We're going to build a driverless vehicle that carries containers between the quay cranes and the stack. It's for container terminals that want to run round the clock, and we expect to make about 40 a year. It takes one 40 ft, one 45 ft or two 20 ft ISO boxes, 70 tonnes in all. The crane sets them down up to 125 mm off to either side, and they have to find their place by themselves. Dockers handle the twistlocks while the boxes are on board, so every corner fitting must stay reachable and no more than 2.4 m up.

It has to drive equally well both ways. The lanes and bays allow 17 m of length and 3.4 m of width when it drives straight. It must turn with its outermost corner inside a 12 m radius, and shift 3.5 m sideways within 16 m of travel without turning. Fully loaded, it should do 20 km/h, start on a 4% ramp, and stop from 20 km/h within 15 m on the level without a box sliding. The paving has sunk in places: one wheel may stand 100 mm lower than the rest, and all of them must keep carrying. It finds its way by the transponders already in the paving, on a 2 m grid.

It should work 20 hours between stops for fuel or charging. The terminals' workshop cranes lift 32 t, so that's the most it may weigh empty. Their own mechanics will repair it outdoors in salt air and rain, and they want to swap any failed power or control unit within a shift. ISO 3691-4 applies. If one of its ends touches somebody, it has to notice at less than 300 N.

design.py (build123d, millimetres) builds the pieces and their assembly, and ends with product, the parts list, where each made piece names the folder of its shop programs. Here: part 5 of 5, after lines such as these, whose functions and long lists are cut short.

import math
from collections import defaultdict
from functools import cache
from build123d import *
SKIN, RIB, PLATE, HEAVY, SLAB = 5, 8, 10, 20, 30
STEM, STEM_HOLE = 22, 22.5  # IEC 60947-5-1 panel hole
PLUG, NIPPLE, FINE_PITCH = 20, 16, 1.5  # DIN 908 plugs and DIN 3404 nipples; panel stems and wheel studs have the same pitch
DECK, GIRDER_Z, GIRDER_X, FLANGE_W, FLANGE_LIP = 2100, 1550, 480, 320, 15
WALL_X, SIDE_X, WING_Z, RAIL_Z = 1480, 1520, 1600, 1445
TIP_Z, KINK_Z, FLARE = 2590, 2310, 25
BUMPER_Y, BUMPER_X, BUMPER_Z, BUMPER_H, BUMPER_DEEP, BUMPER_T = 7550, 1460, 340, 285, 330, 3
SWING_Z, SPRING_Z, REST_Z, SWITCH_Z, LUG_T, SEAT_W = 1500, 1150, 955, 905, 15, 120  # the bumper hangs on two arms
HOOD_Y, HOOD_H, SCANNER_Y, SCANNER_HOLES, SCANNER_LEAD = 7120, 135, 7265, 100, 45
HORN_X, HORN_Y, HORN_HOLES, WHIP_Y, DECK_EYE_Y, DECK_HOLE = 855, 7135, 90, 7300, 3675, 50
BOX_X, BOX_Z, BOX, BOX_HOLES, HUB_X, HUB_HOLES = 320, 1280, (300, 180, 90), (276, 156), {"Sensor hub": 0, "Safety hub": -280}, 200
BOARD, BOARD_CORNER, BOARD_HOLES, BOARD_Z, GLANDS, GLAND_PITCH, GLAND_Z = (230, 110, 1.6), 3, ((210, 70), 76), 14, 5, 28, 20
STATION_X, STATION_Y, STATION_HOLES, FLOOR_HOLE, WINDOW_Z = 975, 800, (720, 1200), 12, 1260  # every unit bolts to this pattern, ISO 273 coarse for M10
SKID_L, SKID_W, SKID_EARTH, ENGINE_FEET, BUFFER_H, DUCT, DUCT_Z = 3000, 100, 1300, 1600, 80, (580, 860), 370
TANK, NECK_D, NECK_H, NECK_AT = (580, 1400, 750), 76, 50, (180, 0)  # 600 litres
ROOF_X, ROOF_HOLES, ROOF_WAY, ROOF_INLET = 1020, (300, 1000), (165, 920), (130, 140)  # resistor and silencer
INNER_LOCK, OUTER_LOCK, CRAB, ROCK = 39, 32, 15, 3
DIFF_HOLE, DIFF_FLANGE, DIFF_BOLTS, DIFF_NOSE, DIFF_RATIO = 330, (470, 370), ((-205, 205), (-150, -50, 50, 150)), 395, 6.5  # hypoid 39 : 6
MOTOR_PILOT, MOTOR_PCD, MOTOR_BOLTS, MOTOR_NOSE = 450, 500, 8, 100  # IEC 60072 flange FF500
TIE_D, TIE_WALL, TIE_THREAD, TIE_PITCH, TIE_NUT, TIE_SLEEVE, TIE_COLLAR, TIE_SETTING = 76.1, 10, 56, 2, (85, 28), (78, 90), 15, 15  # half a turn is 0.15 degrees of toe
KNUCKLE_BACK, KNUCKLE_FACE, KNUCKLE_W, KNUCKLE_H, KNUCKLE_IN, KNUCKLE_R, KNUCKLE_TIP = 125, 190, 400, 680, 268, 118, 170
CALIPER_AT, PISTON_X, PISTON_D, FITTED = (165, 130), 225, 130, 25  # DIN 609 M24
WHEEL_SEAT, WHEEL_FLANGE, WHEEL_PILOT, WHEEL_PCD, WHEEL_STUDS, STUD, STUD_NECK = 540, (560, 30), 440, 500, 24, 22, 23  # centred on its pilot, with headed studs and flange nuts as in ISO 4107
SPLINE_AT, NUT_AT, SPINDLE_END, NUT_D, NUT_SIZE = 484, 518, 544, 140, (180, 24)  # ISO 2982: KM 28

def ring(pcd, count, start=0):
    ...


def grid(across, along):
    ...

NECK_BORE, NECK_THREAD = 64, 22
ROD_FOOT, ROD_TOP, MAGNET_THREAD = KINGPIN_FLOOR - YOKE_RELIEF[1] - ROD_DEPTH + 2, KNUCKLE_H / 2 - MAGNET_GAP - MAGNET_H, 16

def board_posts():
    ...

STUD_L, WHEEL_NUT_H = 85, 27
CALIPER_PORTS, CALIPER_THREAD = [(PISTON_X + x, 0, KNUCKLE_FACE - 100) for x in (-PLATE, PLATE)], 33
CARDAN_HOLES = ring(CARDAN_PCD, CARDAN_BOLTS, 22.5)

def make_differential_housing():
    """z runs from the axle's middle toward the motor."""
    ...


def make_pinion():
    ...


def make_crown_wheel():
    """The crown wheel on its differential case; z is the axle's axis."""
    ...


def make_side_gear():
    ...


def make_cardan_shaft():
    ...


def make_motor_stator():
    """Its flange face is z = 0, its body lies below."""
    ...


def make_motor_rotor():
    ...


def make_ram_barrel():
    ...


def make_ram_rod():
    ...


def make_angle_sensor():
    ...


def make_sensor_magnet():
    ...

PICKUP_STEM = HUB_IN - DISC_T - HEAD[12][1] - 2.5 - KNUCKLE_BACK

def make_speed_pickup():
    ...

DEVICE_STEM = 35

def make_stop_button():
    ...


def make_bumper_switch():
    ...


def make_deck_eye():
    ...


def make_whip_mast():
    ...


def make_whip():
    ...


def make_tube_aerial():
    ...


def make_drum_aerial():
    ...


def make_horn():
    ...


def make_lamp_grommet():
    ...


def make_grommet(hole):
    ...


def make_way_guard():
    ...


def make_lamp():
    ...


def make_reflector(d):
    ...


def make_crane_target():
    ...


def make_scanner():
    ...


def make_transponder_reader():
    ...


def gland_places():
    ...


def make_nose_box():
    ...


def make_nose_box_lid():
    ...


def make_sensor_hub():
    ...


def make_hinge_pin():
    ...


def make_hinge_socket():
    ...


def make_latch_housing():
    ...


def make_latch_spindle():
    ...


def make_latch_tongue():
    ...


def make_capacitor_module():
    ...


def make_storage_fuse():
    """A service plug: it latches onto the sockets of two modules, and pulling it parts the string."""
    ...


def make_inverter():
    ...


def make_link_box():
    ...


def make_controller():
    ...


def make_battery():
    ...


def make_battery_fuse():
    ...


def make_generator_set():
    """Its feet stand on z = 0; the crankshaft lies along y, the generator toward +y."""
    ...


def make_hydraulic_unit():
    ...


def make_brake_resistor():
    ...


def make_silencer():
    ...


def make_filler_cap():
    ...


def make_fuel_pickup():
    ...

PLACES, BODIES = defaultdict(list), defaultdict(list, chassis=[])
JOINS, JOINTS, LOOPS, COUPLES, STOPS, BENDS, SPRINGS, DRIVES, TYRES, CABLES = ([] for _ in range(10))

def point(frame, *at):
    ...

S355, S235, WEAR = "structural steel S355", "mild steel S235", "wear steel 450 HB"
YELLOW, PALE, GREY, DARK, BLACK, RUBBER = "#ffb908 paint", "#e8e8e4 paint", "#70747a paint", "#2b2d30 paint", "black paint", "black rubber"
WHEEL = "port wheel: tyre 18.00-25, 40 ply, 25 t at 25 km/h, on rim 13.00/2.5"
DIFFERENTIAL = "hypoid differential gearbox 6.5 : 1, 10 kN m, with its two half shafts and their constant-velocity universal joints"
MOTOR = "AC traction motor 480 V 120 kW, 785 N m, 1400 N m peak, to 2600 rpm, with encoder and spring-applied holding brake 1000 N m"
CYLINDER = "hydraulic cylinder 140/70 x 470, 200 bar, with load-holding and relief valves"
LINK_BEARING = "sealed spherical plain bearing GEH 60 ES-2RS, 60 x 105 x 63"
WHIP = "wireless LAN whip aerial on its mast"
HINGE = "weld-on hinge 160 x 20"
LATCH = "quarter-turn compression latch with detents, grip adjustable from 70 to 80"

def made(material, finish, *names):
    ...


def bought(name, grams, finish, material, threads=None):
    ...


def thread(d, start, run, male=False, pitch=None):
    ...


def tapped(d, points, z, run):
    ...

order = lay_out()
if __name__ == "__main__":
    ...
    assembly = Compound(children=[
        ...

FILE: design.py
        *[at * make_differential_housing() for at in PLACES["Differential housing"]],  # Differential housing
        *[at * make_pinion() for at in PLACES["Pinion"]],  # Pinion
        *[at * make_crown_wheel() for at in PLACES["Crown wheel"]],  # Crown wheel
        *[at * make_side_gear() for at in PLACES["Side gear"]],  # Side gear
        *[at * make_cardan_shaft() for at in PLACES["Cardan shaft"]],  # Cardan shaft
        *[at * make_motor_stator() for at in PLACES["Motor stator"]],  # Motor stator
        *[at * make_motor_rotor() for at in PLACES["Motor rotor"]],  # Motor rotor
        *[at * make_ram_barrel() for at in PLACES["Ram barrel"]],  # Ram barrel
        *[at * make_ram_rod() for at in PLACES["Ram rod"]],  # Ram rod
        *[at * make_angle_sensor() for at in PLACES["Angle sensor"]],  # Angle sensor
        *[at * make_sensor_magnet() for at in PLACES["Sensor magnet"]],  # Sensor magnet
        *[at * make_speed_pickup() for at in PLACES["Speed pickup"]],  # Speed pickup
        *[at * make_stop_button() for at in PLACES["Stop button"]],  # Stop button
        *[at * make_bumper_switch() for at in PLACES["Bumper switch"]],  # Bumper switch
        *[at * make_deck_eye() for at in PLACES["Deck eye"]],  # Deck eye
        *[at * make_whip_mast() for at in PLACES["Whip mast"]],  # Whip mast
        *[at * make_whip() for at in PLACES["Whip"]],  # Whip
        *[at * make_tube_aerial() for at in PLACES["Tube aerial"]],  # Tube aerial
        *[at * make_drum_aerial() for at in PLACES["Drum aerial"]],  # Drum aerial
        *[at * make_horn() for at in PLACES["Horn"]],  # Horn
        *[at * make_lamp_grommet() for at in PLACES["Lamp grommet"]],  # Lamp grommet
        *[at * make_grommet(STEM_HOLE) for at in PLACES["Cable grommet"]],  # Cable grommet
        *[at * make_grommet(DECK_HOLE) for at in PLACES["Deck grommet"]],  # Deck grommet
        *[at * make_way_guard() for at in PLACES["Way guard"]],  # Way guard
        *[at * make_lamp() for at in PLACES["Lamp"]],  # Lamp
        *[at * make_reflector(55) for at in PLACES["Bumper reflector"]],  # Bumper reflector
        *[at * make_reflector(80) for at in PLACES["Guide reflector"]],  # Guide reflector
        *[at * make_crane_target() for at in PLACES["Crane target"]],  # Crane target
        *[at * make_scanner() for at in PLACES["Scanner"]],  # Scanner
        *[at * make_transponder_reader() for at in PLACES["Transponder reader"]],  # Transponder reader
        *[at * make_nose_box() for at in PLACES["Nose box"]],  # Nose box
        *[at * make_nose_box_lid() for at in PLACES["Nose box lid"]],  # Nose box lid
        *[at * make_sensor_hub() for at in PLACES["Sensor hub"]],  # Sensor hub
        *[at * make_sensor_hub() for at in PLACES["Safety hub"]],  # Safety hub
        *[at * make_hinge_pin() for at in PLACES["Hinge pin"]],  # Hinge pin
        *[at * make_hinge_socket() for at in PLACES["Hinge socket"]],  # Hinge socket
        *[at * make_latch_housing() for at in PLACES["Latch housing"]],  # Latch housing
        *[at * make_latch_spindle() for at in PLACES["Latch spindle"]],  # Latch spindle
        *[at * make_latch_tongue() for at in PLACES["Latch tongue"]],  # Latch tongue
        *[at * make_capacitor_module() for at in PLACES["Capacitor module"]],  # Capacitor module
        *[at * make_storage_fuse() for at in PLACES["Storage fuse"]],  # Storage fuse
        *[at * make_battery_fuse() for at in PLACES["Battery fuse"]],  # Battery fuse
        *[at * make_inverter() for at in PLACES["Inverter"]],  # Inverter
        *[at * make_link_box() for at in PLACES["Link box"]],  # Link box
        *[at * make_inverter() for at in PLACES["Storage converter"]],  # Storage converter
        *[at * make_link_box() for at in PLACES["Storage switch"]],  # Storage switch
        *[at * make_controller() for at in PLACES["Fuse box"]],  # Fuse box
        *[at * make_controller() for at in PLACES["Safety controller"]],  # Safety controller
        *[at * make_controller() for at in PLACES["Vehicle controller"]],  # Vehicle controller
        *[at * make_controller() for at in PLACES["Navigation computer"]],  # Navigation computer
        *[at * make_controller() for at in PLACES["Battery charger"]],  # Battery charger
        *[at * make_battery() for at in PLACES["Battery"]],  # Battery
        *[at * make_generator_set() for at in PLACES["Generator set"]],  # Generator set
        *[at * make_hydraulic_unit() for at in PLACES["Hydraulic unit"]],  # Hydraulic unit
        *[at * make_brake_resistor() for at in PLACES["Brake resistor"]],  # Brake resistor
        *[at * make_silencer() for at in PLACES["Silencer"]],  # Silencer
        *[at * make_filler_cap() for at in PLACES["Filler cap"]],  # Filler cap
        *[at * make_fuel_pickup() for at in PLACES["Fuel pickup"]],  # Fuel pickup
    ])

    product = {
        "name": "Automated container carrier",
        "yearly": 40,
        "pieces": {
            **made(S355, YELLOW, "Girder flange", "Diaphragm", "Inner web", "Outer web", "Crossmember", "Centre deck", "Cradle web", "Cradle rib", "Cradle floor", "Axle hanger",
                   "Hanger foot", "Motor plate", "Motor gusset", "Nose panel", "Bulkhead", "Bay end wall", "Radiator wall", "Fender top", "Guide rib", "Guide wall", "Right guide end",
                   "Left guide end", "Guide side", "End wall", "Nose rail", "Wing deck", "Corner post", "Jack foot", "Nose side", "Drum bracket", "Button guard", "End guide cheek",
                   "End guide face", "End guide back", "Nose stay", "Nose beam", "Reader beam", "Tow eye", "Beam stiffener", "Bay middle wall", "Middle rail", "Middle deck",
                   "Sill beam", "Floor bearer", "Door header", "Hanger gusset", "Cradle wall", "Rock stop", "Bumper face", "Bumper flange", "Bumper seat", "Bumper arm", "Swing lug",
                   "Switch lug", "Spring peg"),
            **made(S235, YELLOW, "Bay tub", "Cabinet door", "Grille door"),
            **made(WEAR, GREY, "Landing pad"),
            **made(WEAR, PALE, "Side liner", "End liner"),
            **made(S355, BLACK, "Slot screen"),
            **made(S235, "zinc steel", "Tray", "Tray bar", "Tray clip", "Battery frame", "Battery bar"),
            **made(S235, GREY, "Skid rail", "Tank floor", "Tank roof", "Tank end", "Tank baffle", "Tank foot", "Tank boss", "Filler neck"),
            **made("stainless steel 304", "stainless steel", "Scanner shelf", "Scanner hood", "Magnet rod", "Brake resistor guard", "Silencer guard"),
            **made("spring steel", "zinc steel", "Bumper spring"),
            **made("aluminium 6061-T6", BLACK, "Tall drum post", "Short drum post"),
            **made(S355, DARK, "Axle top", "Axle bottom", "Differential web", "Trunnion web", "Anchor rib", "Ram anchor", "Pillow block", "Axle block", "Kingpin cap", "Steering arm",
                   "Double arm", "Axle diaphragm", "Axle cover", "Pillow foot", "Tie rod fork", "Tie rod tube", "Tie rod sleeve", "Tie rod stud", "Link pin cap", "Planet carrier"),
            **made(S355, "steel", "Brake disc"),
            **made("cast steel", DARK, "Axle yoke"),
            **made("alloy steel 42CrMo4", DARK, "Knuckle"),
            **made("ductile iron", DARK, "Hub"),
            **made("ductile iron", "steel", "Ring hub"),
            **made("alloy steel 42CrMo4", "steel", "Trunnion", "Kingpin", "Link pin", "Spindle", "Ring gear"),
            **made("case-hardening steel 16MnCr5", "steel", "Planet", "Planet pin", "Sun shaft"),
            **made("phosphor bronze", "bronze", "Pivot bush", "Shaft bush", "Sun button"),
            **made("FR4", "green plastic", "Nose board"),
            "Differential bolt": {"bought": "ISO4017 M20x45"},
            "Cap bolt": {"bought": "ISO4017 M20x50"},
            "Arm bolt": {"bought": "ISO4017 M20x80"},
            "Spindle bolt": {"bought": "ISO4762 M20x70"},
            "Stop screw": {"bought": "ISO4017 M20x90"},
            "Cover bolt": {"bought": "ISO4017 M12x65"},
            "Link pin bolt": {"bought": "ISO4017 M16x30"},
            "Bump stop bolt": {"bought": "ISO4017 M20x55"},
            "Pillow bolt": {"bought": "ISO4017 M24x80"},
            "Axle block bolt": {"bought": "ISO4017 M24x130"},
            "Motor bolt": {"bought": "ISO4017 M16x40"},
            "Cardan bolt": {"bought": "ISO4017 M14x35"},
            "Unit bolt": {"bought": "ISO4017 M8x20"},
            "Hood bolt": {"bought": "ISO4017 M8x12"},
            "Shelf bolt": {"bought": "ISO4017 M10x20"},
            "Reader bolt": {"bought": "ISO4017 M8x40"},
            "Tall drum bolt": {"bought": "ISO4017 M16x230"},
            "Short drum bolt": {"bought": "ISO4017 M16x160"},
            "Roof bolt": {"bought": "ISO4017 M12x20"},
            "Floor bolt": {"bought": "ISO4017 M10x30"},
            "Earth bolt": {"bought": "ISO4017 M10x16"},
            "Engine bolt": {"bought": "ISO4017 M16x40"},
            "Tray bolt": {"bought": "ISO4017 M10x35"},
            "Battery bolt": {"bought": "ISO4017 M10x200"},
            "Trunnion screw": {"bought": "ISO4762 M16x50"},
            "Disc screw": {"bought": "ISO4017 M12x45"},
            "Ring screw": {"bought": "ISO4762 M12x80"},
            "Lid screw": {"bought": "ISO4762 M6x20"},
            "Liner screw": {"bought": "ISO10642 M10x30"},
            "Board screw": {"bought": "ISO7045 M3x8"},
            "Tray nut": {"bought": "ISO4032 M10"},
            "Stop nut": {"bought": "ISO4035 M20"},
            "Cover ring": {"bought": "ORING 382x3"},
            "Gland": {"bought": "GLAND M16"},
            "Panel nut": bought("panel nut M22x1.5", 25, "stainless steel", "stainless steel", [thread(STEM, (0, 0, 0), 8)]),
            "Wheel stud": bought("headed wheel stud M22x1.5 x 85 with knurled neck, 10.9", 320, "blackened steel", "steel", [thread(STUD, (0, 0, STUD_L), WHEEL_FLANGE[1] - STUD_L, male=True)]),
            "Wheel nut": bought("wheel nut M22x1.5 with captive flange, class 10", 150, "blackened steel", "steel", [thread(STUD, (0, 0, 0), WHEEL_NUT_H)]),
            "Tie rod nut": bought("thin hexagon lock nut ISO 8675 M56x2", 840, "zinc steel", "steel", [thread(TIE_THREAD, (0, 0, 0), TIE_NUT[1], pitch=TIE_PITCH)]),
            "Shoulder screw": bought("shoulder screw ISO 7379 16 x 45, M12", 125, "stainless steel", "stainless steel", [thread(12, (0, 0, 0), -18, male=True)]),
            "Swing bush": bought("flanged plain bush 16 x 18 x 7, PTFE lined", 5, "bronze", "bronze"),
            "Oil plug": bought("screw plug DIN 908 M20x1.5 with sealing ring", 45, "zinc steel", "steel", [thread(PLUG, (0, 0, 0), -14, male=True, pitch=FINE_PITCH)]),
            "Filler plug": bought("breather screw plug M20x1.5", 50, "zinc steel", "steel", [thread(PLUG, (0, 0, 0), -20, male=True, pitch=FINE_PITCH)]),
            "Caliper bolt": bought("fitted hexagon bolt DIN 609 M24 x 95, 10.9", 470, "zinc steel", "steel", [thread(24, (0, 0, KNUCKLE_BACK - KNUCKLE_FACE), -30, male=True)]),
            "Arm dowel": bought("hardened dowel pin 40 x 90", 890, "steel", "steel"),
            "Kingpin shim": bought("shim ring DIN 988 100 x 120 x 2", 54, "steel", "steel"),
            "Pivot nipple": bought("button-head grease nipple M16x1.5 with dog point", 70, "zinc steel", "steel", [thread(NIPPLE, (0, 0, 0), -24, male=True, pitch=FINE_PITCH)]),
            "Grease nipple": bought("button-head grease nipple DIN 3404 M16x1.5", 30, "zinc steel", "steel", [thread(NIPPLE, (0, 0, 0), -10, male=True, pitch=FINE_PITCH)]),
            "Spindle nut": bought("shaft lock nut M140x2, 180 x 24, with locking screws", 1700, "steel", "steel", [thread(NUT_D, (0, 0, 0), NUT_SIZE[1], pitch=2)]),
            "Kingpin cup": bought("taper roller bearing 33220, 100 x 180 x 63", 2300, "steel", "steel"),
            "Kingpin cone": bought("taper roller bearing 33220, 100 x 180 x 63", 4650, "steel", "steel"),
            "Inner cup": bought("taper roller bearing 32036 X, 180 x 280 x 64", 4600, "steel", "steel"),
            "Inner cone": bought("taper roller bearing 32036 X, 180 x 280 x 64", 9900, "steel", "steel"),
            "Outer cup": bought("taper roller bearing 32034 X, 170 x 260 x 57", 3400, "steel", "steel"),
            "Outer cone": bought("taper roller bearing 32034 X, 170 x 260 x 57", 7100, "steel", "steel"),
            "Needle bearing": bought("needle roller bearing without inner ring, 70 x 85 x 25", 260, "steel", "steel"),
            "Thrust washer": bought("bronze thrust washer 70 x 95 x 2", 55, "bronze", "bronze"),
            "Link ring": bought(LINK_BEARING, 800, "steel", "steel"),
            "Link ball": bought(LINK_BEARING, 1350, "steel", "steel"),
            "Hub seal": bought("radial shaft seal 210 x 290 x 15", 700, RUBBER, "rubber NBR"),
            "Kingpin seal": bought("radial shaft seal 120 x 180 x 12", 260, RUBBER, "rubber NBR"),
            "Shaft seal": bought("radial shaft seal 100 x 125 x 12", 90, RUBBER, "rubber NBR"),
            "Buffer": bought("rubber-metal mount 100 x 80, M16", 1100, RUBBER, "rubber NR", [thread(16, (0, 0, 0), -HEAVY, male=True), thread(16, (0, 0, BUFFER_H), -24)]),
            "Bumper buffer": bought("rubber-metal buffer 50 x 15, M10", 70, RUBBER, "rubber NR", [thread(10, (0, 0, 0), -HEAVY, male=True)]),
            "Bump stop": bought("rubber-metal bump stop 160 x 80, M20", 2900, RUBBER, "rubber NR", [thread(20, (0, 0, 0), -30)]),
            "Tyre": bought(WHEEL, 400000, RUBBER, "rubber NR"),
            "Rim": bought(WHEEL, 155000, DARK, "steel"),
            "Caliper": bought("brake caliper, self-adjusting, with a service piston 110 for 30 kN m at 200 bar and a spring-applied, pressure-released parking piston for 20 kN m", 45000, GREY, "cast iron",
                              tapped(24, [(CALIPER_AT[0], y) for y in (-CALIPER_AT[1], CALIPER_AT[1])], KNUCKLE_FACE, CALIPER_THREAD)),
            "Half shaft": bought(DIFFERENTIAL, 18500, "steel", "steel"),
            "Joint bell": bought(DIFFERENTIAL, 9000, "steel", "steel"),
            "Differential housing": bought(DIFFERENTIAL, 85000, DARK, "cast iron"),
            "Pinion": bought(DIFFERENTIAL, 11000, "steel", "steel", tapped(14, CARDAN_HOLES, DIFF_NOSE, -24)),
            "Crown wheel": bought(DIFFERENTIAL, 32000, "steel", "steel"),
            "Side gear": bought(DIFFERENTIAL, 3100, "steel", "steel"),
            "Cardan shaft": bought("telescopic cardan shaft, flanges 180, 5 kN m", 27000, BLACK, "steel"),
            "Motor stator": bought(MOTOR, 470000, "#3c5a78 paint", "steel", tapped(16, ring(MOTOR_PCD, MOTOR_BOLTS, 22.5), 0, -24)),
            "Motor rotor": bought(MOTOR, 200000, "steel", "steel", tapped(14, CARDAN_HOLES, MOTOR_NOSE, -24)),
            "Ram barrel": bought(CYLINDER, 56000, BLACK, "steel"),
            "Ram rod": bought(CYLINDER, 34000, "chrome", "steel"),
            "Angle sensor": bought("touchless absolute angle sensor, two channels, 24 V, M20x1.5, for a magnet 2 to 6 away and up to 2 off its axis", 250, "aluminium", "aluminium",
                                   [thread(PLUG, (0, 0, 0), -HEAVY, male=True, pitch=FINE_PITCH)]),
            "Sensor magnet": bought("position magnet on a screw M8", 20, "stainless steel", "stainless steel", [thread(8, (0, 0, 0), -MAGNET_THREAD, male=True)]),
            "Speed pickup": bought("inductive wheel speed sensor 24 V, M22, 8 mm range", 250, "stainless steel", "stainless steel", [thread(STEM, (0, 0, 0), -PICKUP_STEM, male=True)]),
            "Stop button": bought("emergency stop button, two channels, 24 V 2 A, IP67", 120, "red plastic", "plastic", [thread(STEM, (0, 0, 0), -DEVICE_STEM, male=True)]),
            "Bumper switch": bought("fail-safe inductive sensor M22, two safety outputs, 24 V, IP67", 120, "stainless steel", "stainless steel", [thread(STEM, (0, 0, 0), -LUG_T, male=True)]),
            "Deck eye": bought("ultrasonic container sensor 24 V 2 W", 250, "black plastic", "plastic", [thread(STEM, (0, 0, 0), -DEVICE_STEM, male=True)]),
            "Whip mast": bought(WHIP, 700, BLACK, "aluminium", [thread(STEM, (0, 0, 0), -DEVICE_STEM, male=True)]),
            "Whip": bought(WHIP, 150, "white plastic", "plastic"),
            "Tube aerial": bought("remote stop radio receiver in its aerial, two safety outputs, 24 V 3 W", 500, "light grey plastic", "plastic", [thread(STEM, (0, 0, 0), -DEVICE_STEM, male=True)]),
            "Drum aerial": bought("radio positioning aerial 24 V 8 W", 3200, "#f3ead0 plastic", "plastic", [thread(16, (0, 0, 0), 36)]),
            "Horn": bought("warning sounder 24 V 12 W", 2500, "black plastic", "plastic", tapped(8, grid(HORN_HOLES, 0), 0, 20)),
            "Lamp grommet": bought("lamp grommet 80", 35, RUBBER, "rubber EPDM"),
            "Cable grommet": bought("cable grommet 22.5", 4, RUBBER, "rubber EPDM"),
            "Deck grommet": bought("cable grommet 50", 9, RUBBER, "rubber EPDM"),
            "Way guard": bought("edge guard for 10 mm plate, cut from the roll", 110, RUBBER, "rubber EPDM"),
            "Lamp": bought("round LED signal lamp 24 V 3 W, IP67", 110, "#e4e2e6 plastic", "plastic"),
            "Bumper reflector": bought("self-adhesive reflector 55", 15, "red plastic", "acrylic"),
            "Guide reflector": bought("self-adhesive reflector 80", 30, "#e4e2e6 plastic", "acrylic"),
            "Crane target": bought("self-adhesive prism reflector 140 x 60", 60, "light grey plastic", "acrylic"),
            "Scanner": bought("outdoor safety laser scanner, protective field 4 m, two safety outputs, 24 V 20 W", 2400, "black plastic", "aluminium", tapped(8, grid(SCANNER_HOLES, 0), 0, 16)),
            "Transponder reader": bought("transponder antenna 2500 x 500, 24 V 40 W", 55000, "black plastic", "plastic"),
            "Nose box": bought("die-cast enclosure 300 x 180 x 90, IP66, body", 2100, PALE, "aluminium", tapped(8, grid(*BOX_HOLES), 0, 16) + tapped(6, grid(*BOX_HOLES), BOX[2], -18) + tapped(3, board_posts(), BOARD_Z, -9)
                     + [{**thread(16, point(place, 0, 0, 0), 0, pitch=1.5), "to": point(place, 0, 0, -6)} for place in gland_places()]),
            "Nose box lid": bought("gasketed lid for enclosure 300 x 180", 850, PALE, "aluminium"),
            "Sensor hub": bought("fieldbus and Ethernet hub, 12 M12 sockets, 24 V 6 A, IP67", 1300, "dark grey plastic", "plastic", tapped(8, grid(HUB_HOLES, 0), 0, 16)),
            "Safety hub": bought("safety input module, 12 two-channel M12 sockets, PL e, 24 V 4 A, IP67", 1300, "yellow plastic", "plastic", tapped(8, grid(HUB_HOLES, 0), 0, 16)),
            "Hinge pin": bought(HINGE, 220, YELLOW, "mild steel S235"),
            "Hinge socket": bought(HINGE, 180, YELLOW, "mild steel S235"),
            "Latch housing": bought(LATCH, 110, BLACK, "zinc", [thread(STEM, (0, 0, 0), -DEVICE_STEM, male=True)]),
            "Latch spindle": bought(LATCH, 85, "zinc steel", "steel"),
            "Latch tongue": bought(LATCH, 70, "zinc steel", "steel"),
            "Capacitor module": bought("ultracapacitor module 125 V 63 F, 1900 A peak, with cell balancing and monitor, IP65", 61000, "aluminium", "aluminium"),
            "Storage fuse": bought("service disconnect plug with fuse 350 A, 700 V DC, with interlock and lever clamp, touch-proof, IP67", 1400, "light grey plastic", "plastic"),
            "Battery fuse": bought("battery terminal clamp with fuse 400 A and cover", 180, "red plastic", "plastic"),
            "Inverter": bought("dual inverter 750 V, 2 x 350 A, fan cooled, IP65, with safe torque off and brake output", 75000, PALE, "aluminium"),
            "Link box": bought("DC link box 750 V 800 A with contactors, fuses and insulation monitor, IP65", 60000, GREY, "steel"),
            "Storage converter": bought("two-way DC/DC converter 750 V to 300-625 V, 350 A, with its storage chokes and a brake chopper, fan cooled, IP65", 130000, PALE, "aluminium"),
            "Storage switch": bought("switch box 700 V DC 400 A with a contactor in each pole, precharge, discharge resistor and lockable isolator, IP65", 45000, GREY, "steel"),
            "Fuse box": bought("distribution box 24 V 100 A with isolator, fuses and a starter way", 12000, "dark grey plastic", "plastic"),
            "Safety controller": bought("safety controller 24 V 30 W, two channels", 9000, "yellow plastic", "aluminium"),
            "Vehicle controller": bought("vehicle controller 24 V 60 W with valve outputs", 10000, PALE, "aluminium"),
            "Navigation computer": bought("navigation computer 24 V 90 W with gyro and radio", 12000, "aluminium", "aluminium"),
            "Battery charger": bought("DC converter 750 V to 28 V 100 A", 16000, "aluminium", "aluminium"),
            "Battery": bought("lead-acid battery 12 V 100 Ah", 25000, "black plastic", "plastic"),
            "Generator set": bought("diesel generator set 200 kW, 480 V, with starter, fuel stop valve, lagged exhaust, guarded fan, radiator and duct", 1450000, "#4a5a50 paint", "cast iron"),
            "Hydraulic unit": bought("hydraulic power unit 480 V 55 kW, 75 kW for 30 s, 260 l/min, 200 bar, with steering and brake valves and accumulators", 650000, "#3c5a78 paint", "steel",
                                     tapped(10, grid(*STATION_HOLES), 0, PLATE)),
            "Brake resistor": bought("brake resistor 750 V, 200 kW for 10 s, with thermal cut-out", 85000, "stainless steel", "stainless steel", tapped(12, grid(*ROOF_HOLES), 0, 24)),
            "Silencer": bought("insulated exhaust silencer with catalyst and lagged upright tail pipe, drained at its foot", 68000, "stainless steel", "stainless steel", tapped(12, grid(*ROOF_HOLES), 0, 24)),
            "Filler cap": bought("vented fuel cap M76x2 with FKM seal", 180, "black plastic", "plastic", [thread(NECK_D, (0, 0, 0), 4 - NECK_THREAD, pitch=2)]),
            "Fuel pickup": bought("fuel pickup and return with level sender, M22", 700, "brass", "brass", [thread(STEM, (0, 0, 0), -DEVICE_STEM, male=True)]),
        },
        "bodies": BODIES,
        # Bolts are of class 10.9 and cap screws 12.9, set with thread locker; flanges, plugs and bolts that reach oil get liquid sealant, which is left out
        "joins": JOINS,
        "joints": JOINTS,
        "stops": STOPS,
        "bends": BENDS,
        "springs": SPRINGS,
        "loops": LOOPS,
        "couples": COUPLES,
        "drives": DRIVES,
        "rolls": {"along": [0, -1, 0], "wheels": TYRES},
        "tools": [{"on": "Landing pad-1", "at": [0, 0, DECK + HEAVY], "payload_kg": 70000}],
        "carries": [{"on": [f"Landing pad-{k + 1}" for k in range(len(PLACES["Landing pad"]))], "newtons": 687000}],
        # 750 V DC link. Three feeds leave the link box, each 2 x 120 mm2 behind a 400 A fuse.
        #   Front inverter, 292 A at most: the generator, 200 kW at 480 V, 240 A (4 x 70 mm2), and one traction motor, 175 A, 310 A for 30 s (4 x 50 mm2, screened).
        #   Rear inverter, 250 A, 400 A for 30 s: the other traction motor, and the pump motor, 80 A, 110 A for 30 s (4 x 25 mm2).
        #   Each also serves its traction motor's encoder, thermistor and holding brake, 24 V 4 A (14 mm lead).
        #   Storage converter, 292 A for 10 s: through its chokes and the storage switch (2 x 120 mm2), five capacitor modules in series, 625 V, 12.6 F, 0.51 kWh down to
        #   half voltage, 350 A for 10 s (1 x 95 mm2), with the storage fuse in mid-string and a monitor chain; as chopper, the brake resistor, 270 A for 10 s (2 x 35 mm2).
        #   The storage switch opens both poles at every stop and shut-down, and its isolator empties the string for service. Charger: 4 A (2 x 2.5 mm2).
        #   Earth: straps from the link box, the capacitors and the generator set to the chassis, and the fourth core to each motor; the link box watches the insulation.
        #   Heat: the radiator's fan is belt driven and blows through its duct; the inverters' fans draw through grille doors; the resistor stands outside, under a slotted guard.
        # 24 V, 100 A from the charger and two 100 Ah batteries in series (50 mm2), through the battery fuse, 400 A, and the isolator and fuses of the fuse box.
        #   Starter, 400 A for 5 s (2 x 50 mm2); its relay and the governor, 20 A, with CAN (18 mm lead). Controllers and inverter logic, 12 A, with CAN and safe torque off (10 mm chain).
        #   Vehicle controller: two steering valves and two proportional service brake valves, 2 A each, and the pressure switches (14 mm lead); the fuel sender (8 mm).
        #   Navigation computer: each sensor hub, 3 A, with Ethernet (9 mm trunk); from the hub the transponder reader, drum and whip aerials and deck eye (7 and 9 mm leads).
        #   Each nose board, 2 A (2 x 1.5 mm2), with CAN from the vehicle controller (9 mm): four lamps, 0.13 A each, and the horn, 0.5 A, on an output each (7 mm leads).
        # Stop circuit, 24 V, two channels throughout: each safety hub reads its scanner, remote stop receiver, two buttons, two bumper switches, steering sensor and
        #   two wheel speed pickups (7 and 8 mm leads), and reports to the safety controller alone (9 mm trunk, 2 A). On any demand, above 2.2 m/s where people may be, or when a hub falls silent, that
        #   controller brakes at 1.5 m/s2, which no container slides under, with the service pressure that the wheel speeds ask for (14 mm lead to the valves).
        #   At rest, or if the vehicle doesn't slow, it drops the parking valves, so that springs apply the brakes, removes the torque of both inverters,
        #   opens the link and storage contactors (10 mm chain), and shuts the diesel's fuel stop valve, 2 A (10 mm lead).
        # Oil, 200 bar: two hoses to each steering cylinder and to each caliper. Fuel: a twin hose from the tank. Exhaust: a lagged flexible pipe to the silencer.
        # Plugs, hose ends and the clips that hold each run to the girders are left out
        "cables": CABLES,
        "order": order,
        "show": [
            {"move": {"roll": 2500}, "seconds": 1.5},
            {"move": {"front steering": OUTER_LOCK, "rear steering": -INNER_LOCK, "roll": 3500}, "seconds": 1.5},
            {"move": {"front steering": -CRAB, "rear steering": -CRAB, "roll": 2500}, "seconds": 1.5},
            {"move": {"front steering": 0, "rear steering": 0, "roll": 0}, "seconds": 1.5},
        ],
        "spec": {"size": [2 * BUMPER_Y, 2 * SIDE_X, TIP_Z], "grams": 25000000},
    }
